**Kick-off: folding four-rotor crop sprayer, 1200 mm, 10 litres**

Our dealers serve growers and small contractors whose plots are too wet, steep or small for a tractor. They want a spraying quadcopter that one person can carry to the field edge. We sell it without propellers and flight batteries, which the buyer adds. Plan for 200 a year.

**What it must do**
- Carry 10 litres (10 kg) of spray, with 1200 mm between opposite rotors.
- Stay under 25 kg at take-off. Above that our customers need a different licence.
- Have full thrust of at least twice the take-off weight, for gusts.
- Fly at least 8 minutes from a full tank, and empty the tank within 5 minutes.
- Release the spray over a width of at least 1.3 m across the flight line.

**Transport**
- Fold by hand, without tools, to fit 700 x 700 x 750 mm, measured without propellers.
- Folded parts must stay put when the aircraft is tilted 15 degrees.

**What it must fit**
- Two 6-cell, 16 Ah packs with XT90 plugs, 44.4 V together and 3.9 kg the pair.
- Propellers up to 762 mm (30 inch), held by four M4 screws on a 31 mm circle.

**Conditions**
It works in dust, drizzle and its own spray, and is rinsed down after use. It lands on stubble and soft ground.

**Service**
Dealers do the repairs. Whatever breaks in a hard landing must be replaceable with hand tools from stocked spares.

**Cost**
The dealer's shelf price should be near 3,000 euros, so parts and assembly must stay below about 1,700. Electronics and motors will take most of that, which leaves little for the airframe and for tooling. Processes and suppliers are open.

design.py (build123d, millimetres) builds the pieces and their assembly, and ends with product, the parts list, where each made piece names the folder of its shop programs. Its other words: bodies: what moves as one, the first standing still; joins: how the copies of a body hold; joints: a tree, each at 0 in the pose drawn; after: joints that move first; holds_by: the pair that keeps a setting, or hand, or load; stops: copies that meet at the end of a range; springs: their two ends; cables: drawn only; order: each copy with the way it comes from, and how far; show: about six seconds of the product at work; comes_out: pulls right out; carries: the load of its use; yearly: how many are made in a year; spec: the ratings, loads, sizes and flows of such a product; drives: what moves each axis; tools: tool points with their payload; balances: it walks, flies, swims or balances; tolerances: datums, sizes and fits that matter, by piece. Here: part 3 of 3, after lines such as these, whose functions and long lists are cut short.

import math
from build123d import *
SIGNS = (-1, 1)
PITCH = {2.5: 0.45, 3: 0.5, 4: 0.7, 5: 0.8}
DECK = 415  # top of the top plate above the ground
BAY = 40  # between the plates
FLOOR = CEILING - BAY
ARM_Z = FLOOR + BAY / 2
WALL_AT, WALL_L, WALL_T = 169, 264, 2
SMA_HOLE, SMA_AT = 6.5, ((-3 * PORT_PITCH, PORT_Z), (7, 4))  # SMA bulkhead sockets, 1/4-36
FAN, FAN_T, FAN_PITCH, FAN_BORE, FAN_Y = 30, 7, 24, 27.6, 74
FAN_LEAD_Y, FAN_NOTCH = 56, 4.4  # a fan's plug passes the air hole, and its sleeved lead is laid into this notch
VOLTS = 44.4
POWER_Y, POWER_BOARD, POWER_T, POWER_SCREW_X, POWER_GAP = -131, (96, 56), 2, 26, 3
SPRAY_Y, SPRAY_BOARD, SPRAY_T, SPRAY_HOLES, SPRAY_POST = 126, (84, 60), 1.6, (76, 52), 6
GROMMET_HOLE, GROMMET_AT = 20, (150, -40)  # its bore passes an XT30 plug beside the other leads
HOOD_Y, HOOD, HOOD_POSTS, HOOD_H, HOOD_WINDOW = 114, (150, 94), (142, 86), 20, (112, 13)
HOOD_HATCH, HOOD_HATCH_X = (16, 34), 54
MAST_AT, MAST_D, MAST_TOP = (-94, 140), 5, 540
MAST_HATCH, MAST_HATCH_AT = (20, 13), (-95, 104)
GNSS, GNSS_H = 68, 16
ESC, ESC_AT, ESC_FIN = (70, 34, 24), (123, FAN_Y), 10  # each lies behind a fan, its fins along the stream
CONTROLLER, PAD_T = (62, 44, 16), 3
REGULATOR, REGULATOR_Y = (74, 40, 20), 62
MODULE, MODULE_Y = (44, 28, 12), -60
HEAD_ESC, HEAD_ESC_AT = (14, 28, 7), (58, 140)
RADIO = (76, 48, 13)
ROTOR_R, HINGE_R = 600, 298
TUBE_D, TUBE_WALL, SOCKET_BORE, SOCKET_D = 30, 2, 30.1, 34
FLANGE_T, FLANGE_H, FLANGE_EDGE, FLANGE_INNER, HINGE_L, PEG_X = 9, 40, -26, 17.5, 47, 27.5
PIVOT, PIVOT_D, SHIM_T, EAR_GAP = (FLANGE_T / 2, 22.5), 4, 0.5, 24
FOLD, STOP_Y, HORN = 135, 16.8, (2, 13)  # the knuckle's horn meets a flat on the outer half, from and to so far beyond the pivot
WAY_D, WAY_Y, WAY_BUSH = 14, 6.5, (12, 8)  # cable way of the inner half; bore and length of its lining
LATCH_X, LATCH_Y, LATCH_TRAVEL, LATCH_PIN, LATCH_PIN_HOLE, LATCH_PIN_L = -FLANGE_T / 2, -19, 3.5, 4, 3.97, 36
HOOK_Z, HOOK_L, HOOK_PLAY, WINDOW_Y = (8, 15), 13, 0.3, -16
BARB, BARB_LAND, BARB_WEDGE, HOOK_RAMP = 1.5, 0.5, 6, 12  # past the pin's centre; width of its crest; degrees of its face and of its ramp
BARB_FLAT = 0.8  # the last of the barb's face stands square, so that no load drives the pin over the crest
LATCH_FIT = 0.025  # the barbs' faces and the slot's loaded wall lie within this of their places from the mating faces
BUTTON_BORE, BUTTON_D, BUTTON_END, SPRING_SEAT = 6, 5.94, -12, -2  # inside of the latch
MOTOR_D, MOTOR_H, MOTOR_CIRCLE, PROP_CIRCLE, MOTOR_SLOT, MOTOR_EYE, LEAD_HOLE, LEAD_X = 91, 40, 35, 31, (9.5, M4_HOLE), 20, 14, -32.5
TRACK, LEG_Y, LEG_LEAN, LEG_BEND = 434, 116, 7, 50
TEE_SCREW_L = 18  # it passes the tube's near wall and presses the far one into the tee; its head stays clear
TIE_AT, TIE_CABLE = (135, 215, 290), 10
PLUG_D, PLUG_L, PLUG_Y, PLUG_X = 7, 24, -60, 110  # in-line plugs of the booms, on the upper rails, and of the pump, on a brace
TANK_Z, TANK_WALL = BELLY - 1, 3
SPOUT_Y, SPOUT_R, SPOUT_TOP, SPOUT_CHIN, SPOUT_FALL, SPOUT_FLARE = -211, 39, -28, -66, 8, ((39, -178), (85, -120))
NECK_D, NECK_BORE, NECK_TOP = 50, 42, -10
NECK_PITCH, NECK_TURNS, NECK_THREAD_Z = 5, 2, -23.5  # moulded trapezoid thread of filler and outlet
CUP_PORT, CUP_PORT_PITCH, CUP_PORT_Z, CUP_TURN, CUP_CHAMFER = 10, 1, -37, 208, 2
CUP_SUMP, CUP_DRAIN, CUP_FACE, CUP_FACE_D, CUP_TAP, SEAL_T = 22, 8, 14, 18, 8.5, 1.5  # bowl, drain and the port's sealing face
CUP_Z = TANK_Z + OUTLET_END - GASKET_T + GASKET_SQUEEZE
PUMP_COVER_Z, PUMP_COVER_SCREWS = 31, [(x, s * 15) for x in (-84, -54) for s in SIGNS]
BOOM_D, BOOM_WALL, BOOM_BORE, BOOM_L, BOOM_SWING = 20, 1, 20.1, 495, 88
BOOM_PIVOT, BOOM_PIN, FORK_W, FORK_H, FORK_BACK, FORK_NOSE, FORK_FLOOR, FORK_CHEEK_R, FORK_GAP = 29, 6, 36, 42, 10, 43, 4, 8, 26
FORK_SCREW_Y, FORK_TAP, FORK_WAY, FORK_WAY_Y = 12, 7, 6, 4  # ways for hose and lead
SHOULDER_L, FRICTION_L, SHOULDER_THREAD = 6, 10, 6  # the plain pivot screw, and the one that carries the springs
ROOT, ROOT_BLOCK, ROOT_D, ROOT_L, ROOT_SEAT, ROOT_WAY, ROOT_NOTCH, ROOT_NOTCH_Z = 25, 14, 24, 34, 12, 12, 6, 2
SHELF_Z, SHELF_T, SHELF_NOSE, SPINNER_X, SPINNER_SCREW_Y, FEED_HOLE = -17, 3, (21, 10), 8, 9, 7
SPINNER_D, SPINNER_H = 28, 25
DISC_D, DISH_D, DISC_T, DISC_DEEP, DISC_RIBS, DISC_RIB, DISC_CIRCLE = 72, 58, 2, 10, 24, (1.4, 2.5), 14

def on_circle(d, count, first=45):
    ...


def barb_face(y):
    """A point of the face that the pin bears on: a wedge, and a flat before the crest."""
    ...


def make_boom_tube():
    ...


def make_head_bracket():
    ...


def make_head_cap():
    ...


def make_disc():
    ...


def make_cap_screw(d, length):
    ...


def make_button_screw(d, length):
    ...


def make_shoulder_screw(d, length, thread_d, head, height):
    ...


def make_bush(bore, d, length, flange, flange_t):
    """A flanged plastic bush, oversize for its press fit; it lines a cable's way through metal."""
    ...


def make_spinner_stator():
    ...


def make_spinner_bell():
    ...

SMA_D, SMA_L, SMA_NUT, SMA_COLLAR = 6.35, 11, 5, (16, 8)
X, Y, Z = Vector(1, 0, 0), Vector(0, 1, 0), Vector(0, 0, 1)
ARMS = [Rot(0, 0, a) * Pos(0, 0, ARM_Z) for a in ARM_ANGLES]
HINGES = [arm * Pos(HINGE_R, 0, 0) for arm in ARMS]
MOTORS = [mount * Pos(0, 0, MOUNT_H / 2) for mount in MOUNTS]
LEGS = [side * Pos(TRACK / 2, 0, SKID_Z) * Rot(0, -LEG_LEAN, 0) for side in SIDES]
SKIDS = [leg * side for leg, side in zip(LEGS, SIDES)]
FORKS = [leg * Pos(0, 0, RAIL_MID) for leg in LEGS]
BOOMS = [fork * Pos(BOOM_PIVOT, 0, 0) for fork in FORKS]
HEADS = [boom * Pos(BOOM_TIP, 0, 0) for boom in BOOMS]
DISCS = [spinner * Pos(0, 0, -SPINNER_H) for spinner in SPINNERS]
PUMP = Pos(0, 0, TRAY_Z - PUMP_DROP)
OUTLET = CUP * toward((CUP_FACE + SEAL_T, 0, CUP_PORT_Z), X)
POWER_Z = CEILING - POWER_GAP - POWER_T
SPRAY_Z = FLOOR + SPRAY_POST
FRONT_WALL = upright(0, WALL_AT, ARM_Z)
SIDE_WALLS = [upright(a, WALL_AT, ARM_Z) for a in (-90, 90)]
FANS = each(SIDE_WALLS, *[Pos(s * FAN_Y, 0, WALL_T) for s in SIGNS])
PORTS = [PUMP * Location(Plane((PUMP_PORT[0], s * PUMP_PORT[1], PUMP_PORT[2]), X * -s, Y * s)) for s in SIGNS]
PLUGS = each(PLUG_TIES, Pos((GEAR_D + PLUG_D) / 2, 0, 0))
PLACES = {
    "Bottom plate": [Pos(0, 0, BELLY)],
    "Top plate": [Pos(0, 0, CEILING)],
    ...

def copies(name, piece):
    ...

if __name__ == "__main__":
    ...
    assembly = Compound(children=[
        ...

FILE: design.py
        *copies("Boom friction screw", make_shoulder_screw(BOOM_PIN, FRICTION_L, 5, 10, 4)),  # Boom friction screw
        *copies("Boom pivot screw", make_shoulder_screw(BOOM_PIN, SHOULDER_L, 5, 10, 4)),  # Boom pivot screw
        *copies("Boom tube", make_boom_tube()),  # Boom tube
        *copies("Root bush", make_bush(10, ROOT_WAY, 7, 17.9, 1)),  # Root bush
        *copies("Head bracket", make_head_bracket()),  # Head bracket
        *copies("Head cap", make_head_cap()),  # Head cap
        *copies("Head screw", make_cap_screw(3, 20)),  # Head screw
        *copies("Atomizer stator", make_spinner_stator()),  # Atomizer stator
        *copies("Atomizer bell", make_spinner_bell()),  # Atomizer bell
        *copies("Atomizer screw", make_button_screw(3, 6)),  # Atomizer screw
        *copies("Disc", make_disc()),  # Disc
        *copies("Disc screw", make_button_screw(2.5, 14)),  # Disc screw
    ])


# ---------------------------------------------------------------- product
def names(name, *numbers):
    return [f"{name}-{n}" for n in numbers or range(1, len(PLACES[name]) + 1)]


def share(name, k, parts):
    """The numbers of those copies that belong to the k-th of so many equal parts."""
    count = len(PLACES[name]) // parts
    return range((k - 1) * count + 1, k * count + 1)


def shares(k, parts, *pieces):
    return [copy for name in pieces for copy in names(name, *share(name, k, parts))]


def point(place, *xyz):
    return [round(v, 3) for v in (place * Pos(*xyz)).position]

def way(place, direction):
    return [round(v, 6) for v in (place * Pos(direction)).position - place.position]


def made(folder, material, finish, **more):
    return {"folder": folder, "material": material, "finish": finish, **more}


def unit(bought, material, finish, grams, **more):
    return {"bought": bought, "material": material, "finish": finish, "grams": grams, **more}


def standard(bought, finish="stainless steel"):
    return {"bought": bought, "finish": finish}


def thread(male, d, start, end, pitch=None):
    return {"male": male, "d": d, "pitch": pitch or PITCH[d], "from": list(start), "to": list(end)}


def tapped(d, points, top, bottom, pitch=None):
    return [thread(False, d, (x, y, top), (x, y, bottom), pitch) for x, y in points]


def post(length):
    return unit(f"aluminium round spacer M3 x {length}, threaded, outside 6", "aluminium", "black anodised", 0.06 * length, threads=tapped(3, [(0, 0)], 0, length))


def cable(d, finish, *corners_, moves=None, bend=4):
    """A lead that runs from corner to corner with bends of so many diameters; from corner moves[0] on it belongs to the body moves[1]."""
    spots = [Vector(*c) for c in corners_]
    runs = [b - a for a, b in zip(spots, spots[1:])]
    wanted = [0, *[bend * d * math.tan(math.radians(a.get_angle(b)) / 2) for a, b in zip(runs, runs[1:])], 0]
    room = [min(1, run.length / max(a + b, 0.001)) for run, a, b in zip(runs, wanted, wanted[1:])]
    marks = [(0, spots[0], runs[0])]
    for k in range(1, len(runs)):
        back = wanted[k] * min(room[k - 1], room[k])
        marks += [(k, spots[k] - runs[k - 1].normalized() * back, runs[k - 1]), (k, spots[k] + runs[k].normalized() * back, runs[k])]
    marks.append((len(runs), spots[-1], runs[-1]))
    marks = [m for m, after in zip(marks, marks[1:]) if (after[1] - m[1]).length > 1] + marks[-1:]
    body = lambda k: moves[1] if moves and k >= moves[0] else "frame"
    return {"d": d, "finish": finish, "through": [[body(k), [round(v, 2) for v in p], [round(v, 4) for v in run.normalized()]] for k, p, run in marks]}


def put(name, *numbers, way_=Z, travel=40, **more):
    return {"put": names(name, *numbers), "from": list(way_), "travel": travel, **more}


def insert(name, *numbers, travel=25, back=1):
    """Steps that bring these copies in along their own axes, those of one direction together."""
    steps = {}
    for n in numbers or range(1, len(PLACES[name]) + 1):
        steps.setdefault(tuple(way(PLACES[name][n - 1], Z * back)), []).append(n)
    return [put(name, *found, way_=direction, travel=travel) for direction, found in steps.items()]


def group(name, steps, way_=Z, travel=60, **more):
    return [{"group": name, "steps": steps}, {"put": ["@" + name], **({} if "path" in more else {"from": list(way_), "travel": travel}), **more}]


def together(copies_, way_=Z, travel=60):
    return {"put": copies_, "from": list(way_), "travel": travel}


MOUNT_NAMES = names("Black motor mount") + names("Red motor mount")
FIXED_MOTOR = ("Motor base", "Motor stator", "Motor windings", "Motor bearing")
TURNING_MOTOR = ("Motor shaft", "Motor bell", "Motor magnet ring")


def stack(name, k, parts, way_):
    """One after the other, as they lie on their screw."""
    return [put(name, n, way_=way_, travel=15) for n in share(name, k, parts)]


def stub_steps(k):
    """The stub holds its three clamps in line while they are screwed to the floor."""
    inward = way(HINGES[k - 1], -X)
    return group(f"stub {k}", [put("Arm stub", k), *[put("Root clamp", n, way_=inward, travel=70) for n in (2 * k, 2 * k - 1)], put("End clamp", k, way_=inward),
                               *insert("Clamp peg screw", k)])


def arm_steps(k):
    out, across = way(HINGES[k - 1], X), way(HINGES[k - 1], -Y)
    mine = lambda name, **more: insert(name, *share(name, k, 4), **more)
    mount = group(f"mount {k}", [together([MOUNT_NAMES[k - 1]]), *mine("Mount bush", travel=50), *mine("Mount grommet")], out, 40)
    return [*group(f"arm {k}", [
        put("Inner hinge", k), *mine("Hinge bush"), put("Latch spring", k, way_=across), put("Latch button", k, way_=across), put("Outer hinge", k, way_=out),
        together(shares(k, 4, "Pivot washer"), way(HINGES[k - 1], Y)), *mine("Pivot sleeve"), *mine("Pivot screw", travel=50), *stack("Pivot disc spring", k, 4, -Z),
        *mine("Pivot nut washer"), *mine("Pivot nut"), put("Latch pin", k, travel=45),
        put("Arm tube", k, way_=out), *insert("Hinge peg screw", 2 * k), *insert("Hinge pinch screw", 2 * k),
        *mount, *mine("Mount peg screw"), *mine("Mount pinch screw"), together(shares(k, 4, *FIXED_MOTOR, *TURNING_MOTOR)),
        *mine("Motor washer"), *mine("Motor screw", travel=35), put("Mount cover", k, way_=-Z), *mine("Cover screw")], out, 70),
        *insert("Hinge peg screw", 2 * k - 1), *insert("Hinge pinch screw", 2 * k - 1)]


def tee_screws(*numbers):
    return [*insert("Tee peg screw", *numbers), *insert("Tee bolt", *numbers), *insert("Tee nut", *numbers, travel=8)]


def hoop_steps(k):
    tees = range(4 * k - 3, 4 * k + 1)
    slide = lambda n: put("Tee", n, way_=way(LEGS[(n - 1) // 2 % 2], -Z), travel=130)
    return [put("Leg hoop", k), *[slide(n) for n in sorted(tees, key=lambda n: n % 2)], *insert("Tee peg screw", *tees)]


def skid_steps(k):
    rear, front = 12 + 2 * k, 11 + 2 * k
    return group(f"skid {k}", [
        put("Skid", k), {"put": names("Rear foam", k), "along": f"Skid-{k}"}, put("Tee", rear, way_=-Y, travel=420), *insert("Tee peg screw", rear),
        put("Middle foam", k, way_=-Y, travel=420), put("Tee", front, way_=-Y, travel=200), *insert("Tee peg screw", front), put("Front foam", k, way_=-Y, travel=200),
        *insert("Skid plug", 2 * k - 1, 2 * k)], way(LEGS[k - 1], -Z), 30)


def boom_steps(k):
    out, aside, up = (way(FORKS[k - 1], axis) for axis in (X, Y, Z))
    mine = lambda name, **more: insert(name, *share(name, k, 2), **more)
    head = [put("Head bracket", k), together(shares(k, 2, "Atomizer stator", "Atomizer bell"), way(FORKS[k - 1], -Z)), *mine("Atomizer screw"),
            put("Disc", k, way_=way(FORKS[k - 1], -Z)), *mine("Disc screw")]
    return [put("Boom fork", k, way_=out), put("Fork cap", k, way_=way(FORKS[k - 1], -X)), *mine("Fork screw"), *mine("Fork bush"),
            *group(f"boom {k}", [put("Boom root", k), *mine("Root bush", travel=35), put("Boom tube", k, way_=out)], out, 50), *mine("Boom pivot screw"),
            put("Boom friction disc", 2 * k - 1, way_=up), put("Boom friction disc", 2 * k, way_=aside), *mine("Boom thrust washer"), *stack("Boom disc spring", k, 2, aside),
            *mine("Boom friction screw"),
            *group(f"head {k}", head, out, 20), put("Head cap", k, way_=up), *mine("Head screw")]


def wall_steps(k):
    fans = [together(shares(n, 4, "Fan frame", "Fan rotor"), way(SIDE_WALLS[k - 1], Z)) for n in (2 * k - 1, 2 * k)]
    return group(f"side wall {k}", [put("Side wall", k), *fans, *insert("Fan screw", *share("Fan screw", k, 2))])


ORDER = [
    put("Lower rail", 1), put("Tee", 9, way_=-Y), put("Tee", 11, way_=Y), put("Brace", way_=X),
    *group("right rail", [put("Lower rail", 2), put("Tee", 10, way_=-Y), put("Tee", 12, way_=Y)], X), *tee_screws(9, 10, 11, 12),
    *group("front hoop", hoop_steps(1), -Y), put("Upper rail", way_=Y), *group("rear hoop", hoop_steps(2), Y),
    *insert("Tee bolt", *range(1, 9)), *insert("Tee nut", *range(1, 9), travel=8),
    *skid_steps(1), *skid_steps(2), *insert("Tee bolt", *range(13, 17)), *insert("Tee nut", *range(13, 17), travel=20),
    *insert("Tray bolt"), put("Saddle"), put("Saddle cap", way_=-Z), *insert("Saddle screw", travel=35),
    *group("floor", [put("Bottom plate"), *[step for k in (1, 2, 3, 4) for step in stub_steps(k)], *insert("Belly screw"), *insert("Clamp pinch screw"),
                     put("Body post"), *insert("Post screw", 1, 2, 3, 4), *insert("Grommet"),
                     put("Spray board spacer"), put("Spray board"), *insert("Spray board screw"), *insert("Spray board nut")]),
    *insert("Saddle nut"),
    *group("tank", [put("Tank"), *insert("Rivet nut"), *insert("Breather"), *insert("Drain cock")], path=[[0, 0, -42], [0, -420, 0]]),
    *insert("Tank washer"), *insert("Tank screw"),
    *group("cap", [put("Tank cap"), put("Cap gasket", way_=-Z)], travel=20, lead=NECK_PITCH, at=[0, SPOUT_Y, TANK_Z]),
    *group("outlet", [put("Outlet nut"), put("Outlet cup", travel=70), put("Strainer"), *insert("Outlet seal"), *insert("Outlet barb")], -Z, 20, lead=NECK_PITCH, at=[0, 0, CUP_Z]),
    put("Tray spacer", way_=-Z),
    *group("pump", [put("Pump tray"), together(names("Pump body") + names("Pump rotor") + names("Pump cover screw"), -Z), *insert("Pump screw"), *insert("Pump nut", travel=8),
                    *insert("Suction elbow"), *insert("Delivery elbow")], -Z, 40),
    *insert("Tray nut", travel=8), *boom_steps(1), *boom_steps(2), *insert("Suction clip", travel=15), *insert("Delivery clip", travel=15),
    *[step for k in (1, 2, 3, 4) for step in arm_steps(k)],
    *[put(name) for name in ("Damping pad", "Flight controller", "Regulator", "Power module", "Speed controller", "Atomizer controller", "Rear wall")],
    *group("front wall", [put("Front wall"), *insert("Aerial socket", back=-1), *insert("Aerial nut"), *insert("Aerial collar")]), *wall_steps(1), *wall_steps(2),
    *group("deck", [
        put("Top plate"), put("Power board spacer", way_=-Z), *group("power board", [put("Power board"), put("Battery socket"), put("Deck seal")], -Z),
        *insert("Power board screw"), *insert("Power board nut"),
        put("Hood post"), *insert("Hood screw", 1, 2, 3, 4), put("Radio"), put("Hood front"), put("Hood side"), put("Hood plate"), *insert("Hood screw", 5, 6, 7, 8),
        put("Mast foot"), *insert("Foot screw"), *insert("Foot nut")]),
    *insert("Deck screw"), *insert("Post screw", 5, 6, 7, 8), put("Mast"), put("Mast seat"), put("Satellite receiver"), *insert("Whip aerial"),
    *[put("Lead plug", n, way_=way(plug, X), travel=10) for n, plug in enumerate(PLUGS, 1)],
    {"put": names("Mast tie") + names("Leg tie") + names("Plug tie"), "in_place": "tied"},
]

# Supply rails
#   44.4 V (50.4 full): the buyer's two 6-cell packs on the XT90 sockets, in series on the power board. 68 A in loaded hover at 24.4 kg (65 at 23.7 kg: four times 2 N m at
#     2800 rpm, at 82 %), 83 A in a climb. Each speed controller reports its current on its signal lead; the flight controller allows full thrust,
#     four times 60 A, for 3 s in a minute, and otherwise holds the sum at 83 A. Spray gear and electronics add 7 A at most, which makes the sockets' 90 A.
#     It feeds the four 80 A speed controllers by XT60 plugs and 12 AWG pairs, the regulator through a 10 A fuse, and the power module through a
#     3 A fuse of its own, so that no fault of the spray gear stops the flight controller. Both fuses are of 58 V, and soldered in.
#     The motors' rail has no fuse, which would drop the aircraft: the controllers limit the current, and the flight controller lands on low voltage.
#   12 V, 25 A: regulator to spray board, by a 14 AWG pair; 9 A at work and 19 A at most. Each branch has a fuse that resets itself: 9 A for the pump
#     (3.8 A, 8.6 at most; switched by a MOSFET, with a flyback diode and its own pressure switch), 6 A for each 12 A atomizer controller
#     (2.5 A at 1.2 l/min, 5 at most), and 0.2 A for each fan. Pump and atomizers have XT30 plugs, fans and signals XH plugs.
#   5 V, 3 A: power module to flight controller, and from there to radio, satellite receiver and status lamp.
# Each lift motor has three phase wires through its arm; each atomizer a three-core lead down a front leg and through its boom.
# Booms and pump are unplugged at the landing gear. The flight controller has a signal lead to each speed controller and one to the spray board.
# Motors are sensorless and have no brakes. There is no stop button: the radio disarms all drives, and unplugging a pack cuts every rail.
POWER_PLUG_X, POWER_PLUG_Y, XT60_PINS, XT30_PINS, AUX_X = (12, 35), 14, 7.2, 5, 41
SPRAY_PLUGS = {"supply": (-13, -23), "pump": (13, -23), "control": (0, 25), "head": (36, 8), "head signal": (25, 25), "rear fan": (13, 25), "front fan": (36, -12)}
BLACK, RED, WHITE, HOSE = "black rubber", "red rubber", "white rubber", "#e4e8ee plastic"
BOARD_TOP, CONTROLLER_TOP, HEAD_ESC_TOP = SPRAY_Z + SPRAY_T, FLOOR + PAD_T + CONTROLLER[2] - 4, FLOOR + HEAD_ESC[2]
ESC_END, ESC_SIDE, ESC_LEADS = ESC_AT[0] - ESC[0] / 2, ESC_AT[1] - ESC[1] / 2, FLOOR + 7
RADIO_END, HOSE_LOOP = RADIO[0] / 2 - 6, 31


def from_plug(name, side, height, pin=0):
    x, y = side * SPRAY_PLUGS[name][0] + pin * XT30_PINS / 2, SPRAY_Y + SPRAY_PLUGS[name][1]
    return (x, y, BOARD_TOP), (x, y, height)


def phase_wire(k, n):
    """Its loop in the body gives 65 mm; folding the arm draws 35."""
    arm, step, (side, rise) = ARMS[k - 1], 4.1 * n, (2.1 * n, 1.2 if n else -2.4)
    sx, sy = (math.copysign(1, v) for v in way(arm, X)[:2])
    loop = [(sx * x, sy * y, ESC_LEADS + up + step) for x, y, up in ((ESC_END, 68, 0), (52, 68, 2), (52, 110, 8))]
    along = [point(arm, x, WAY_Y + rise, side) for x in (150, HINGE_R - 50, HINGE_R - FLANGE_T, HINGE_R + FLANGE_T, HINGE_R + 50)]
    bundled = [point(arm, ROTOR_R + x, side, rise) for x in (-100, LEAD_X - rise)]
    return cable(4, BLACK, *loop, *along, *bundled, point(MOTORS[k - 1], LEAD_X - rise, side, 7.6), moves=(6, f"arm {k}"), bend=3)


def power_wire(s, n):
    """Its loop lets the deck be lifted 150 mm, to reach the plugs."""
    x, step = s * (POWER_PLUG_X[n // 2] + (n % 2 - 0.5) * XT60_PINS), 5 * n
    start = [(x, POWER_Y + POWER_BOARD[1] / 2 + ahead, POWER_Z - 3) for ahead in (-2, 14)] + [(s * (40 + step), y, 400) for y in (-55, 10 - step)]
    rear = ((145 + step, 10 - step), (145 + step, 38 + step), (108 + step, 38 + step), (108 + step, ESC_SIDE))
    front = ((123 - step, 10 - step), (123 - step, -ESC_SIDE))
    return cable(4.5, (BLACK, RED)[(n % 2 == 1) == (s > 0)], *start, *[(s * u, v, ESC_LEADS) for u, v in (rear, front)[n // 2]])


def down_leg(s, dx, dy):
    """From above the grommet down the inner side of a front leg."""
    x, y = s * (GROMMET_AT[0] + dx), GROMMET_AT[1] + dy
    on_leg = lambda h, off=0: point(SKIDS[s > 0], -s * (TIE_CABLE - dx + off), -LEG_Y + dy + 2.5 * off, h)
    return (x, 0, 402 + dy), (x, y, 402 + dy), (x, y, 353 + dx), on_leg(TIE_AT[-1] + 26, 6), on_leg(TIE_AT[-1] + 6), on_leg(TIE_AT[0] - 4)


def head_leads(k, s):
    """From the controller to the in-line plug, and from there to the motor."""
    fork, head, plug, y = FORKS[k - 1], HEADS[k - 1], PLUGS[k - 1], -3 * s
    to_motor = [point(head, *p) for p in ((3, y, 0), (3, -s * 26, 0), (SPINNER_X, -s * 26, SHELF_Z - 3), (SPINNER_X, -s * SPINNER_D / 2, SHELF_Z - 3))]
    rise = [(s * HEAD_ESC_AT[0], HEAD_ESC_AT[1] - 10, z) for z in (HEAD_ESC_TOP, 405)]
    return (cable(3, RED, *rise, *down_leg(s, -1, 1.5)[:-1], point(SKIDS[k - 1], -s * 11, -LEG_Y + 1.5, TIE_AT[0] - 6), point(plug, 0, 0, -PLUG_L), point(plug, 0, 0, -PLUG_L / 2)),
            cable(3, RED, point(plug, 0, 0, PLUG_L / 2), point(plug, 0, 0, PLUG_L), point(fork, -40, -s * FORK_WAY_Y, 0), point(fork, 16, -s * FORK_WAY_Y, 0),
                  point(BOOMS[k - 1], 4, y, 0), *to_motor, moves=(4, f"boom {k}")))


def pump_wires(n, colour):
    """From the spray board to the in-line plug, and from there to the pump."""
    in_line = lambda along: point(PLUGS[2], 0, 1.3 * n, along)
    return (cable(2.5, colour, *from_plug("pump", 1, 399, n), (60 + 2 * n, 40 + 2 * n, 399), *down_leg(1, 0.5 + 1.3 * n, -1.6),
                  (176 + 1.5 * n, -92, 137), (176 + 1.5 * n, 66 + 1.5 * n, 131), in_line(-PLUG_L), in_line(-PLUG_L / 2)),
            cable(2.5, colour, in_line(PLUG_L / 2), in_line(2 * PLUG_L), point(PUMP, 64, 8 * n, 0), point(PUMP, 42, 8 * n, 0)))


def boom_hose(k, s, *start):
    fork, head, y, out = FORKS[k - 1], HEADS[k - 1], 2 * s, SPINNER_X + HOSE_LOOP
    loop = [point(head, *p) for p in ((-4, y, 0), (6, 3 * y, 1), (out, 3 * y, 1), (out, y, 1 + HOSE_LOOP), (SPINNER_X, 0, 1 + HOSE_LOOP), (SPINNER_X, 0, SHELF_Z + 13), (SPINNER_X, 0, SHELF_Z + 4))]
    return cable(5, HOSE, *start, point(fork, -45, s * FORK_WAY_Y, 0), point(fork, 16, s * FORK_WAY_Y, 0), point(BOOMS[k - 1], 4, y, 0), *loop, moves=(len(start) + 2, f"boom {k}"), bend=12)


def mast_lead(dx, plug_x, socket_x):
    x, y = MAST_AT
    hx, hy = MAST_HATCH_AT
    return cable(4, BLACK, (plug_x, 16, CONTROLLER_TOP), (plug_x, 16, 405), (-50, hy + dx, 400), (hx + dx, hy + dx / 2, 400), (hx + dx, hy + dx / 2, 430), (x + dx, y - 5.5, 462),
                 (x + dx, y - 5.5, 494), (x + socket_x, y - GNSS / 2 - 1, 524), (x + socket_x, y - GNSS / 2 - 1, MAST_TOP + 2))


def lamp_lead():
    (x, y), (hx, hy) = MAST_AT, MAST_HATCH_AT
    return cable(3, BLACK, (-16, 16, CONTROLLER_TOP), (-16, 16, 400), (-50, hy - 6, 396), (hx + 6.5, hy - 2, 396), (hx + 6.5, hy - 2, 430), (x, y - 8.8, 462), (x, y - 8.8, 494),
                 (x + 8, y - 22, MAST_TOP - 8), (x + 21.5, y - 22, MAST_TOP - 8))


BARBS = [point(PORTS[1], 0, 9, z) for z in (6, 14)]
SUCTION, DRAIN_BARB = point(PORTS[0], 0, 9, 6), point(OUTLET, 0, 0, 6)
CABLES = [
    *[phase_wire(k, n) for k in (1, 2, 3, 4) for n in (-1, 0, 1)],
    *[power_wire(s, n) for s in SIGNS for n in range(4)],
    *[cable(2, WHITE, (s * 20, e * 16, CONTROLLER_TOP), (s * 20, e * 16, 405), (s * 96, e * 30, 405), (s * 96, e * 40, ESC_LEADS), (s * 96, e * ESC_SIDE, ESC_LEADS))
      for s in SIGNS for e in SIGNS],
    cable(4.5, RED, (AUX_X, POWER_Y, POWER_Z), (AUX_X, POWER_Y, 380), (33, REGULATOR_Y - REGULATOR[1] / 2, 380)),
    cable(3, RED, (-AUX_X, POWER_Y, POWER_Z), (-AUX_X, POWER_Y, 380), (-AUX_X, MODULE_Y, 380), (-MODULE[0] / 2, MODULE_Y, 380)),
    cable(3, BLACK, (0, MODULE_Y + 8, FLOOR + MODULE[2] - 4), (0, MODULE_Y + 8, 402), (-6, -16, 402), (-6, -16, CONTROLLER_TOP)),
    *[cable(3.5, colour, *[(-13 + 2.5 * n, REGULATOR_Y + 8, z) for z in (FLOOR + REGULATOR[2], 403)], *from_plug("supply", 1, 403, n)[::-1]) for n, colour in zip(SIGNS, (RED, BLACK))],
    cable(2, WHITE, (6, -16, CONTROLLER_TOP), (6, -16, 408), *from_plug("control", 1, 408)[::-1]),
    cable(2, WHITE, (10, 16, CONTROLLER_TOP), (10, 16, 404), (HOOD_HATCH_X, HOOD_Y, 404), (HOOD_HATCH_X, HOOD_Y, DECK + 7), (RADIO_END, HOOD_Y, DECK + 7)),
    cable(2, BLACK, (RADIO_END, HOOD_Y - 10, DECK + 7), (HOOD_HATCH_X, HOOD_Y - 10, DECK + 7), (HOOD_HATCH_X, HOOD_Y - 10, 406), (36, -40, 406), (0, -95, 396),
          point(FRONT_WALL, *SMA_AT[1], -26), point(FRONT_WALL, *SMA_AT[1], -8)),
    cable(2, BLACK, (RADIO_END, HOOD_Y + 10, DECK + 7), (HOOD_HATCH_X, HOOD_Y + 10, DECK + 7), (HOOD_HATCH_X, HOOD_Y + 10, 406), (-62, 40, 406), (-66, -110, 400),
          point(FRONT_WALL, *SMA_AT[0], -30), point(FRONT_WALL, *SMA_AT[0], -8)),
    mast_lead(-2.1, -8, -14), mast_lead(2.1, -4, -3), lamp_lead(),
    *[cable(1.5, RED, *from_plug(name, s, 402), (s * 60, 62, 402), (s * 150, e * 50, 402), (s * 162, e * FAN_LEAD_Y, ARM_Z), (s * 174, e * FAN_LEAD_Y, ARM_Z),
            (s * 174, e * (FAN_Y - FAN / 2), ARM_Z)) for s in SIGNS for e, name in zip(SIGNS, ("front fan", "rear fan"))],
    *[cable(d, colour, *from_plug(name, s, 400), *[(s * HEAD_ESC_AT[0], HEAD_ESC_AT[1] + y, z) for z in (400, HEAD_ESC_TOP)])
      for s in SIGNS for name, d, colour, y in (("head", 3.5, RED, 0), ("head signal", 1.5, WHITE, 10))],
    *head_leads(1, -1), *head_leads(2, 1), *pump_wires(-1, BLACK), *pump_wires(1, RED),
    *[cable(2.5, RED, *[point(PUMP, x, s * 9, z) for x, z in ((-121, 20), (-121, 39), (-48, 39), (-48, PUMP_COVER_Z))]) for s in SIGNS],
    cable(8, HOSE, DRAIN_BARB, (*SUCTION[:2], DRAIN_BARB[2]), SUCTION),
    boom_hose(1, -1, BARBS[0], (*BARBS[0][:2], 136)),
    boom_hose(2, 1, BARBS[1], (*BARBS[1][:2], 142), (30, 52, 142), (105, 14, 112)),
]

CARBON, LOADED_CARBON, ALLOY, HARD_ALLOY = "phenolic laminate", "G10 laminate", "aluminium 6061-T6", "aluminium 7075-T6"
WEAVE, ANODISED, SILVER = "#242528 plastic", "black anodised", "plain aluminium"
MOTOR = "brushless outrunner motor 8318, 100 KV, 12S, 60 A 2700 W, 14 kg thrust on a 30 inch propeller"
SPINNER = "hollow-shaft brushless atomizer motor 2208, 900 KV, 12 V, 3 A, 5 A at most, with feed tube"
FAN_NAME = "axial fan 30 x 30 x 7 with coated brushless motor, 12 V 0.07 A, 6 m3/h"
PUMP_NAME = "diaphragm pump with DC motor 12 V 45 W, 3.5 l/min, 5 bar, with pressure switch"
ARM_NUMBERS, BOOM_NUMBERS = (1, 2, 3, 4), (1, 2)


def joined(how, name, other, *numbers):
    """Each copy of name with its share of the other piece."""
    count, others = len(PLACES[name]), len(PLACES[other])
    return [[f"{name}-{n}", f"{other}-{(n - 1) * others // count + 1}", how] for n in numbers or range(1, count + 1)]


def latch_faces(side, points):
    """The faces of a hinge half that the latch pin bears on; the datums are its mating face, socket and pivot."""
    datums = [[0, 0, -SOCKET_D / 2], [side * PEG_X, 0, -SOCKET_BORE / 2], [PIVOT[0] + PIVOT_D / 2, PIVOT[1], -EAR_GAP / 2 - side * PIVOT_D]]
    return {"general": "ISO 2768-mK", "datums": datums, "features": [{"at": [round(v, 3) for v in p], "place": LATCH_FIT} for p in points]}


def every(value, *joints):
    return {f"{joint} {k}": value * (sign ** k) for joint, count, sign in joints for k in range(1, count + 1)}


product = {
    "name": "Folding spraying quadcopter, 1200 mm, 10 litres",
    "yearly": 200,
    "pieces": {
        **{name: made(name.lower().replace(" ", "_"), LOADED_CARBON, WEAVE) for name in ("Bottom plate", "Arm stub", "Arm tube")},
        **{name: made(name.lower().replace(" ", "_"), CARBON, WEAVE) for name in (
            "Top plate", "Front wall", "Rear wall", "Side wall", "Hood plate", "Hood front", "Hood side", "Mount cover", "Pump tray", "Boom tube")},
        **{name: made(name.lower().replace(" ", "_"), ALLOY, ANODISED) for name in (
            "Root clamp", "End clamp", "Saddle", "Saddle cap", "Tee", "Boom fork", "Fork cap", "Boom root", "Head bracket", "Head cap", "Mast seat")},
        **{name: made(name.lower().replace(" ", "_"), ALLOY, SILVER) for name in ("Leg hoop", "Skid", "Upper rail", "Lower rail", "Brace", "Mast foot")},
        "Mast": made("mast", HARD_ALLOY, ANODISED),
        "Inner hinge": made("inner_hinge", HARD_ALLOY, ANODISED),
        "Outer hinge": made("outer_hinge", HARD_ALLOY, ANODISED),
        "Black motor mount": made("motor_mount", ALLOY, ANODISED),
        "Red motor mount": made("motor_mount", ALLOY, "#b5163c anodised"),
        "Latch button": made("latch_button", "stainless steel 303", "stainless steel"),
        "Latch spring": made("latch_spring", "stainless spring steel 301", "stainless steel"),
        "Pivot sleeve": made("pivot_sleeve", "stainless steel 303", "stainless steel"),
        "Deck seal": made("deck_seal", "foam", "#2a2b2e foam"),
        "Front foam": made("front_foam", "foam", "#2a2b2e foam"),
        "Middle foam": made("middle_foam", "foam", "#2a2b2e foam"),
        "Rear foam": made("rear_foam", "foam", "#2a2b2e foam"),
        "Tank": made("tank", "HDPE", "#ecece6 plastic"),
        "Tank cap": made("tank_cap", "PP", "#ffc400 plastic"),
        "Outlet cup": made("outlet_cup", "acetal (POM)", "black plastic",
                           threads=[thread(False, CUP_PORT, (CUP_FACE, 0, CUP_PORT_Z), (CUP_FACE - CUP_TAP, 0, CUP_PORT_Z), CUP_PORT_PITCH)]),
        "Outlet nut": made("outlet_nut", "acetal (POM)", "black plastic"),
        "Disc": made("disc", "acetal (POM)", "white plastic"),
        "Power board": made("power_board", "FR4", "green"),
        "Spray board": made("spray_board", "FR4", "green"),
        **{name: standard("ISO4762 M3x12") for name in ("Clamp pinch screw", "Hinge pinch screw", "Mount pinch screw")},
        **{name: standard("ISO4762 M3x8") for name in ("Deck screw", "Belly screw")},
        **{name: standard("ISO7380 M3x8") for name in ("Post screw", "Hood screw")},
        **{name: standard("ISO7380 M3x5") for name in ("Clamp peg screw", "Hinge peg screw", "Mount peg screw")},
        "Tee peg screw": standard(f"ISO7380 M3x{TEE_SCREW_L}"),
        "Atomizer screw": standard("ISO7380 M3x6"),
        **{name: standard("ISO7380 M3x25") for name in ("Tee bolt", "Tray bolt")},
        **{name: standard("ISO10511 M3") for name in ("Foot nut", "Power board nut", "Spray board nut", "Tee nut", "Tray nut")},
        "Foot screw": standard("ISO7380 M3x10"),
        "Power board screw": standard("ISO4762 M3x14"),
        "Spray board screw": standard("ISO7380 M3x16"),
        "Fan screw": standard("TAPPING 2.9x8", "blackened steel"),
        "Cover screw": standard("ISO7380 M2.5x6"),
        "Motor screw": standard("ISO4762 M4x10"),
        **{name: standard("ISO7089 M4") for name in ("Motor washer", "Pivot nut washer")},
        "Saddle screw": standard("ISO7380 M4x30"),
        "Saddle nut": standard("ISO10511 M4"),
        "Tank screw": standard("ISO4762 M5x16"),
        "Tank washer": standard("ISO7089 M5"),
        "Pump screw": standard("ISO7045 M4x20"),
        "Pump nut": standard("ISO10511 M4"),
        "Fork screw": standard("ISO4762 M3x16"),
        "Head screw": standard("ISO4762 M3x20"),
        "Disc screw": standard("ISO7380 M2.5x14"),
        "Pivot disc spring": unit("disc spring DIN 2093 A, 8 x 4.2 x 0.4, 195 N, stainless", "stainless spring steel 301", "stainless steel", 0.11, flexible=True),
        "Boom disc spring": unit("disc spring DIN 2093 A, 12.5 x 6.2 x 0.7, 610 N, stainless", "stainless spring steel 301", "stainless steel", 0.51, flexible=True),
        "Boom thrust washer": unit("large or penny washer ISO7093 M6, 18 x 1.6, stainless", "stainless steel 304", "stainless steel", 2.8),
        "Latch pin": unit("hardened dowel pin 4 m6 x 36, stainless steel, DIN 6325", "stainless steel 420", "stainless steel", 3.5),
        "Pivot screw": unit("low-head shoulder screw 4 x 40, M3, hardened stainless", "stainless steel 420", "stainless steel", 4.6,
                            threads=[thread(True, 3, (0, 0, -FLANGE_H), (0, 0, -FLANGE_H - SHOULDER_THREAD))]),
        **{name: unit(f"short-thread shoulder screw {BOOM_PIN} x {length}, M5, hardened stainless", "stainless steel 420", "stainless steel", 3 + 0.22 * length,
                      threads=[thread(True, 5, (0, 0, -length), (0, 0, -length - SHOULDER_THREAD))])
           for name, length in (("Boom pivot screw", SHOULDER_L), ("Boom friction screw", FRICTION_L))},
        "Pivot nut": unit("flanged nylon-insert nut M3, flange 8, 4.5 high, stainless", "stainless steel 304", "stainless steel", 0.8, threads=tapped(3, [(0, 0)], 0, 2.9)),
        "Pivot washer": unit("hard fibre friction washer 4.3 x 9 x 0.5", "phenolic laminate", "black plastic", 0.04),
        "Boom friction disc": unit("hard fibre friction washer 6.2 x 16 x 0.5", "phenolic laminate", "black plastic", 0.12),
        "Body post": post(BAY),
        "Hood post": post(HOOD_H),
        "Power board spacer": unit("nylon spacer 3.2 x 6 x 3", "PA6", "white plastic", 0.07),
        "Spray board spacer": unit("nylon spacer 3.2 x 6 x 6", "PA6", "white plastic", 0.14),
        "Tray spacer": unit("aluminium round spacer M3 x 12, plain, outside 6", "aluminium", SILVER, 0.65),
        "Rivet nut": unit("closed-end blind rivet nut M5 for plastics, knurled, large head with seal, sheet 2-4.5, stainless", "stainless steel 304", "stainless steel", 4, set=True,
                          threads=tapped(5, [(0, 0)], -4.5, -13)),
        "Breather": unit("push-in tank breather with float ball, for a 12 mm hole in a 3 mm wall", "rubber EPDM", BLACK, 2),
        "Drain cock": unit("push-in quarter-turn drain cock with rubber stem, for a 12 mm hole in a 3 mm wall, hose 10 mm", "rubber EPDM", RED, 8),
        "Mount bush": unit("flanged plain bush 12 x 14 x 9, flange 20, plastic", "PA6", "dark grey plastic", 0.7),
        "Hinge bush": unit("plain bush 12 x 14 x 8, plastic", "PA6", "dark grey plastic", 0.4),
        "Fork bush": unit("flanged plain bush 5 x 6 x 10, flange 10, plastic", "PA6", "dark grey plastic", 0.15),
        "Root bush": unit("flanged plain bush 10 x 12 x 7, flange 18, plastic", "PA6", "dark grey plastic", 0.5),
        "Mount grommet": unit("rubber grommet for a 14 mm hole, 14 x 10, 3 mm panel", "rubber", BLACK, 1.2, flexible=True),
        "Suction clip": unit("single-ear hose clamp for 8 mm, stainless", "stainless steel 304", "stainless steel", 0.8),
        "Delivery clip": unit("single-ear hose clamp for 5 mm, stainless", "stainless steel 304", "stainless steel", 0.5),
        "Outlet seal": unit("bonded seal M10, 10.7 x 16 x 1.5, stainless with FKM lip", "stainless steel 316", "stainless steel", 1),
        "Grommet": unit("rubber grommet for a 20 mm hole, 20 x 15, 3 mm panel", "rubber", BLACK, 2.2, flexible=True),
        "Skid plug": unit("domed ribbed rubber end plug for tube dia. 14 x 1", "rubber", BLACK, 3),
        **{name: unit("cable tie 2.5 x 100, nylon, 80 N", "pa66", "white plastic", 0.3, flexible=True) for name in ("Mast tie", "Leg tie", "Plug tie")},
        "Lead plug": unit("in-line 2 mm bullet plugs and sockets, 20 A, in a sleeve", "brass", "black plastic", 2),
        "Cap gasket": unit("flat gasket 52 x 42 x 2, EPDM 40 Shore A", "rubber EPDM", BLACK, 1.7),
        "Strainer": unit("basket strainer gasket 38 x 2, 18 deep, rim of EPDM 40 Shore A on stainless mesh", "rubber EPDM", BLACK, 3),
        "Outlet barb": unit("hose barb fitting M10x1, hose 6 mm, straight, acetal", "acetal (POM)", "black plastic", 2,
                            threads=[thread(True, CUP_PORT, (0, 0, -1), (0, 0, -8), CUP_PORT_PITCH)]),
        "Suction elbow": unit("plug-in elbow, stem 10, hose 6 mm", "acetal (POM)", "#c8202c plastic", 4),
        "Delivery elbow": unit("plug-in twin elbow, stem 10, two hoses 3 x 5 mm, with anti-drip valve", "acetal (POM)", "black plastic", 6),
        "Motor base": unit(MOTOR, "aluminium 7075", ANODISED, 65, threads=tapped(4, on_circle(MOTOR_CIRCLE, 4), 0, 7)),
        "Motor stator": unit(MOTOR, "silicon steel", "dark grey paint", 165),
        "Motor windings": unit(MOTOR, "copper", "copper", 160),
        "Motor bearing": unit(MOTOR, "bearing steel", "steel", 7),
        "Motor shaft": unit(MOTOR, "stainless steel", "stainless steel", 45),
        "Motor bell": unit(MOTOR, "aluminium 7075", ANODISED, 55, threads=tapped(4, on_circle(PROP_CIRCLE, 4), MOTOR_H, MOTOR_H - 8)),
        "Motor magnet ring": unit(MOTOR, "steel and neodymium", "black paint", 145),
        "Atomizer stator": unit(SPINNER, "aluminium, steel and copper", ANODISED, 26, threads=tapped(3, [(0, s * SPINNER_SCREW_Y) for s in SIGNS], 0, -5)),
        "Atomizer bell": unit(SPINNER, "aluminium and steel", ANODISED, 18, threads=tapped(2.5, on_circle(DISC_CIRCLE, 4), -SPINNER_H, 5 - SPINNER_H)),
        "Fan frame": unit(FAN_NAME, "pbt, glass-filled", "black plastic", 4),
        "Fan rotor": unit(FAN_NAME, "pbt, glass-filled", "dark grey plastic", 3),
        "Pump body": unit(PUMP_NAME, "steel and glass-filled PP", "black plastic", 420, threads=tapped(3, PUMP_COVER_SCREWS, PUMP_COVER_Z, PUMP_COVER_Z - 7)),
        "Pump rotor": unit(PUMP_NAME, "steel and copper", "steel", 170),
        "Pump cover screw": unit(PUMP_NAME, "stainless steel 304", "stainless steel", 0.7, threads=[thread(True, 3, (0, 0, 0), (0, 0, -6))]),
        "Battery socket": unit("XT90 anti-spark socket, board mount, 90 A", "PA6", "#f2b632 plastic", 8),
        "Speed controller": unit("brushless speed controller 80 A, 6S to 14S, with current feedback, potted in a finned case", "aluminium", ANODISED, 105),
        "Atomizer controller": unit("brushless speed controller 12 A, 12 V, potted", "epoxy", "black plastic", 7),
        "Flight controller": unit("spraying flight controller with gyros and barometer, board coated, breathing membrane over the barometer, 5 V 2 W", "aluminium", "dark grey paint", 70),
        "Damping pad": unit("self-adhesive damping foam pad 62 x 44 x 3", "foam", "grey foam", 1),
        "Regulator": unit("step-down regulator 18 to 60 V in, 12 V 25 A out, potted", "aluminium", SILVER, 110),
        "Power module": unit("power module 18 to 60 V in, 5 V 3 A out, with voltage sensing, potted", "aluminium", ANODISED, 28),
        "Radio": unit("2.4 GHz control and telemetry radio, board coated, 5 V 1.5 W", "ABS", "black plastic", 45),
        "Satellite receiver": unit("satellite receiver with compass and status lamp, board coated, 5 V 1 W", "ABS", "#2b2c33 plastic", 60),
        "Aerial socket": unit("SMA bulkhead socket with coaxial lead", "brass", "brass", 4, threads=[thread(True, SMA_D, (0, 0, WALL_T), (0, 0, WALL_T + SMA_L), 0.706)]),
        "Aerial nut": unit("SMA knurled panel nut 1/4-36", "aluminium", ANODISED, 1, threads=tapped(SMA_D, [(0, 0)], 0, SMA_NUT, 0.706)),
        "Aerial collar": unit("SMA knurled panel nut 1/4-36, 16 x 8", "aluminium", ANODISED, 3.5, threads=tapped(SMA_D, [(0, 0)], 0, SMA_COLLAR[1], 0.706)),
        "Whip aerial": unit("2.4 GHz whip aerial, SMA, right angle", "TPE over brass", "black plastic", 10, threads=tapped(SMA_D, [(0, 0)], 0, SMA_L - SMA_NUT, 0.706)),
    },
    "bodies": {
        "frame": names("Bottom plate"),
        **{f"arm {k}": shares(k, 4, "Outer hinge", "Arm tube", "Pivot screw", "Pivot sleeve", "Pivot disc spring", "Pivot nut washer", "Pivot nut", "Mount pinch screw",
                              "Mount peg screw", "Mount cover", "Cover screw", "Mount bush", "Mount grommet", "Motor washer", "Motor screw", *FIXED_MOTOR)
           + [f"Hinge pinch screw-{2 * k}", f"Hinge peg screw-{2 * k}", MOUNT_NAMES[k - 1]] for k in ARM_NUMBERS},
        **{f"latch {k}": shares(k, 4, "Latch button", "Latch pin") for k in ARM_NUMBERS},
        **{f"rotor {k}": shares(k, 4, *TURNING_MOTOR) for k in ARM_NUMBERS},
        **{f"boom {k}": shares(k, 2, "Boom root", "Boom pivot screw", "Boom friction screw", "Boom tube", "Root bush", "Head bracket", "Head cap", "Head screw",
                               "Atomizer stator", "Atomizer screw") + names("Delivery clip", 2 + k) for k in BOOM_NUMBERS},
        **{f"disc {k}": shares(k, 2, "Atomizer bell", "Disc", "Disc screw") for k in BOOM_NUMBERS},
        **{f"fan {k}": names("Fan rotor", k) for k in ARM_NUMBERS},
        "pump": names("Pump rotor"),
        "cap": names("Tank cap") + names("Cap gasket"),
        "outlet nut": names("Outlet nut"),
    },
    "joins": [
        *joined("clamp", "Root clamp", "Arm stub"), *joined("clamp", "End clamp", "Arm stub"), *joined("clamp", "Inner hinge", "Arm stub"), *joined("clamp", "Outer hinge", "Arm tube"),
        *[[mount, arm, "clamp"] for mount, arm in zip(MOUNT_NAMES, names("Arm tube"))],
        *[[bush, mount, "press"] for bush, mount in zip(names("Mount bush"), MOUNT_NAMES)], *joined("press", "Root bush", "Boom root"), *joined("press", "Hinge bush", "Inner hinge"),
        *joined("press", "Fork bush", "Fork cap", 1, 3), *joined("press", "Fork bush", "Boom fork", 2, 4),
        *joined("press", "Latch pin", "Latch button"),
        *[[f"{half}-{n}", f"Leg hoop-{2 - n % 2}", "clamp"] for half in ("Saddle", "Saddle cap") for n in ARM_NUMBERS],
        *[[f"{jaw}-{k}", f"{rail}-{k}", "clamp"] for jaw in ("Boom fork", "Fork cap") for rail in ("Upper rail", "Lower rail") for k in BOOM_NUMBERS],
        *joined("glue", "Boom tube", "Boom root"), *joined("clamp", "Head bracket", "Boom tube"), *joined("clamp", "Head cap", "Boom tube"),
        *[pair for foam in ("Front foam", "Middle foam", "Rear foam", "Skid plug") for pair in joined("press", foam, "Skid")],
        *joined("crimp", "Rivet nut", "Tank"), *joined("press", "Strainer", "Outlet cup"),
        # The elbows plug into the pump's own ports, which seal them by an O-ring and hold them by a collet
        *joined("press", "Suction elbow", "Pump body"), *joined("press", "Delivery elbow", "Pump body"),
        *joined("glue", "Mast", "Mast foot"), *joined("glue", "Mast seat", "Mast"),
        # The electronic units are stuck on with acrylic foam tape, and can be cut free
        *joined("glue", "Satellite receiver", "Mast seat"), *joined("glue", "Radio", "Top plate"),
        *[pair for name in ("Damping pad", "Regulator", "Power module", "Speed controller", "Atomizer controller") for pair in joined("glue", name, "Bottom plate")],
        *joined("glue", "Flight controller", "Damping pad"), *joined("solder", "Battery socket", "Power board"),
        *joined("tie", "Mast tie", "Mast"), *[[tie, "Leg hoop-1", "tie"] for tie in names("Leg tie")],
        *joined("tie", "Plug tie", "Lead plug"), *[[tie, tube_, "tie"] for tie, tube_ in zip(names("Plug tie"), names("Upper rail") + names("Brace", 2))],
    ],

    "joints": [
        *[{"name": f"latch {k}", "type": "slide", "on": "frame", "moves": f"latch {k}", "at": point(hinge, LATCH_X, LATCH_Y, 0), "axis": way(hinge, Y), "range": [0, LATCH_TRAVEL]}
          for k, hinge in zip(ARM_NUMBERS, HINGES)],
        *[{"name": f"fold {k}", "type": "hinge", "on": "frame", "moves": f"arm {k}", "at": point(hinge, *PIVOT, 0), "axis": [0, 0, 1], "range": [0, FOLD],
           "after": {f"latch {k}": LATCH_TRAVEL}, "holds_by": [f"Latch pin-{k}", f"Outer hinge-{k}"]} for k, hinge in zip(ARM_NUMBERS, HINGES)],
        *[{"name": f"rotor {k}", "type": "hinge", "on": f"arm {k}", "moves": f"rotor {k}", "at": point(motor, 0, 0, 20), "axis": [0, 0, 1]} for k, motor in zip(ARM_NUMBERS, MOTORS)],
        *[{"name": f"boom {k}", "type": "hinge", "on": "frame", "moves": f"boom {k}", "at": point(boom, 0, 0, 0), "axis": way(boom, -Y), "range": [0, BOOM_SWING],
           "holds_by": [f"Boom disc spring-{3 * k}", f"Boom friction screw-{k}"]} for k, boom in zip(BOOM_NUMBERS, BOOMS)],
        *[{"name": f"disc {k}", "type": "hinge", "on": f"boom {k}", "moves": f"disc {k}", "at": point(disc, 0, 0, 0), "axis": way(disc, Z)} for k, disc in zip(BOOM_NUMBERS, DISCS)],
        *[{"name": f"fan {k}", "type": "hinge", "on": "frame", "moves": f"fan {k}", "at": point(fan, 0, 0, 3), "axis": way(fan, Z)} for k, fan in zip(ARM_NUMBERS, FANS)],
        {"name": "pump", "type": "hinge", "on": "frame", "moves": "pump", "at": point(PUMP, 0, 0, 0), "axis": [1, 0, 0]},
        {"name": "cap", "type": "screw", "on": "frame", "moves": "cap", "at": [0, SPOUT_Y, TANK_Z + NECK_TOP], "axis": [0, 0, 1], "pitch": NECK_PITCH,
         "range": [0, 360 * (NECK_TURNS + 1)], "comes_out": True, "holds_by": ["Cap gasket-1", "Tank-1"]},
        {"name": "outlet nut", "type": "screw", "on": "frame", "moves": "outlet nut", "at": [0, 0, CUP_Z], "axis": [0, 0, -1], "pitch": NECK_PITCH,
         "range": [0, 360 * (NECK_TURNS + 1)], "comes_out": True},
    ],
    "stops": [
        *[{"joint": f"latch {k}", "at": end, "between": [f"Latch pin-{k}", f"{half} hinge-{k}"]} for k in ARM_NUMBERS for end, half in ((0, "Outer"), (LATCH_TRAVEL, "Inner"))],
        *[{"joint": f"fold {k}", "at": end, "between": [f"Outer hinge-{k}", f"Inner hinge-{k}"]} for k in ARM_NUMBERS for end in (0, FOLD)],
        *[{"joint": f"boom {k}", "at": end, "between": [f"Boom root-{k}", f"Boom fork-{k}"]} for k in BOOM_NUMBERS for end in (0, BOOM_SWING)],
    ],
    "springs": [{"copy": f"Latch spring-{k}", "from": ["frame", point(hinge, LATCH_X, SPRING_SEAT, 0)], "to": [f"latch {k}", point(hinge, LATCH_X, BUTTON_END, 0)]}
                for k, hinge in zip(ARM_NUMBERS, HINGES)],
    "drives": [
        *[{"joint": f"rotor {k}", "by": shares(k, 4, "Motor stator", "Motor magnet ring"), "rated": 2.9, "peak": 5.7, "speed": 4400 * 6} for k in ARM_NUMBERS],
        *[{"joint": f"disc {k}", "by": shares(k, 2, "Atomizer stator", "Atomizer bell"), "rated": 0.028, "peak": 0.05, "speed": 10000 * 6} for k in BOOM_NUMBERS],
        *[{"joint": f"fan {k}", "by": shares(k, 4, "Fan frame", "Fan rotor"), "rated": 0.0005, "peak": 0.001, "speed": 8500 * 6} for k in ARM_NUMBERS],
        {"joint": "pump", "by": ["Pump body-1", "Pump rotor-1"], "rated": 0.11, "peak": 0.25, "speed": 3000 * 6},
    ],
    "tools": [{"on": "Tank-1", "at": [0, 0, TANK_Z - 85], "payload_kg": 10}],
    "balances": True,
    "carries": [{"on": ["Tank-1"], "newtons": 98}, {"on": ["Top plate-1"], "newtons": 38}],
    "tolerances": {
        "Outer hinge": latch_faces(1, [(*barb_face(LATCH_Y + BARB - BARB_FLAT / 2), s * sum(HOOK_Z) / 2) for s in SIGNS]),
        "Inner hinge": latch_faces(-1, [(LATCH_X + LATCH_PIN / 2, LATCH_Y + BARB, s * (HOOK_Z[0] + BUTTON_BORE / 2) / 2) for s in SIGNS]),
    },
    "cables": CABLES,
    "order": ORDER,
    "show": [
        {"move": {**every(1080, ("rotor", 4, -1)), **every(1440, ("disc", 2, 1), ("fan", 4, 1)), "pump": 1080}, "seconds": 2, "steady": True},
        {"move": {**every(BOOM_SWING, ("boom", 2, 1)), **every(LATCH_TRAVEL, ("latch", 4, 1))}, "seconds": 1},
        {"move": every(FOLD, ("fold", 4, 1)), "seconds": 1.3},
        {"move": every(0, ("fold", 4, 1)), "seconds": 1.3},
        {"move": every(0, ("boom", 2, 1), ("latch", 4, 1)), "seconds": 1},
    ],
    "spec": {
        "grams": 9400,  # 23.7 kg at take-off, less 10 kg of liquid, 3.9 kg of batteries and 0.4 kg of propellers
        "volts": VOLTS,
        "flows": [{"of": "water", "bar": 0.1, "in": [0, SPOUT_Y, TANK_Z + NECK_TOP - 10], "out": point(OUTLET, 0, 0, 20), "bore": 2}],
        "loads": [{"on": f"Motor base-{k}", "newtons": 137, "way": [0, 0, 1]} for k in ARM_NUMBERS],
    },
}
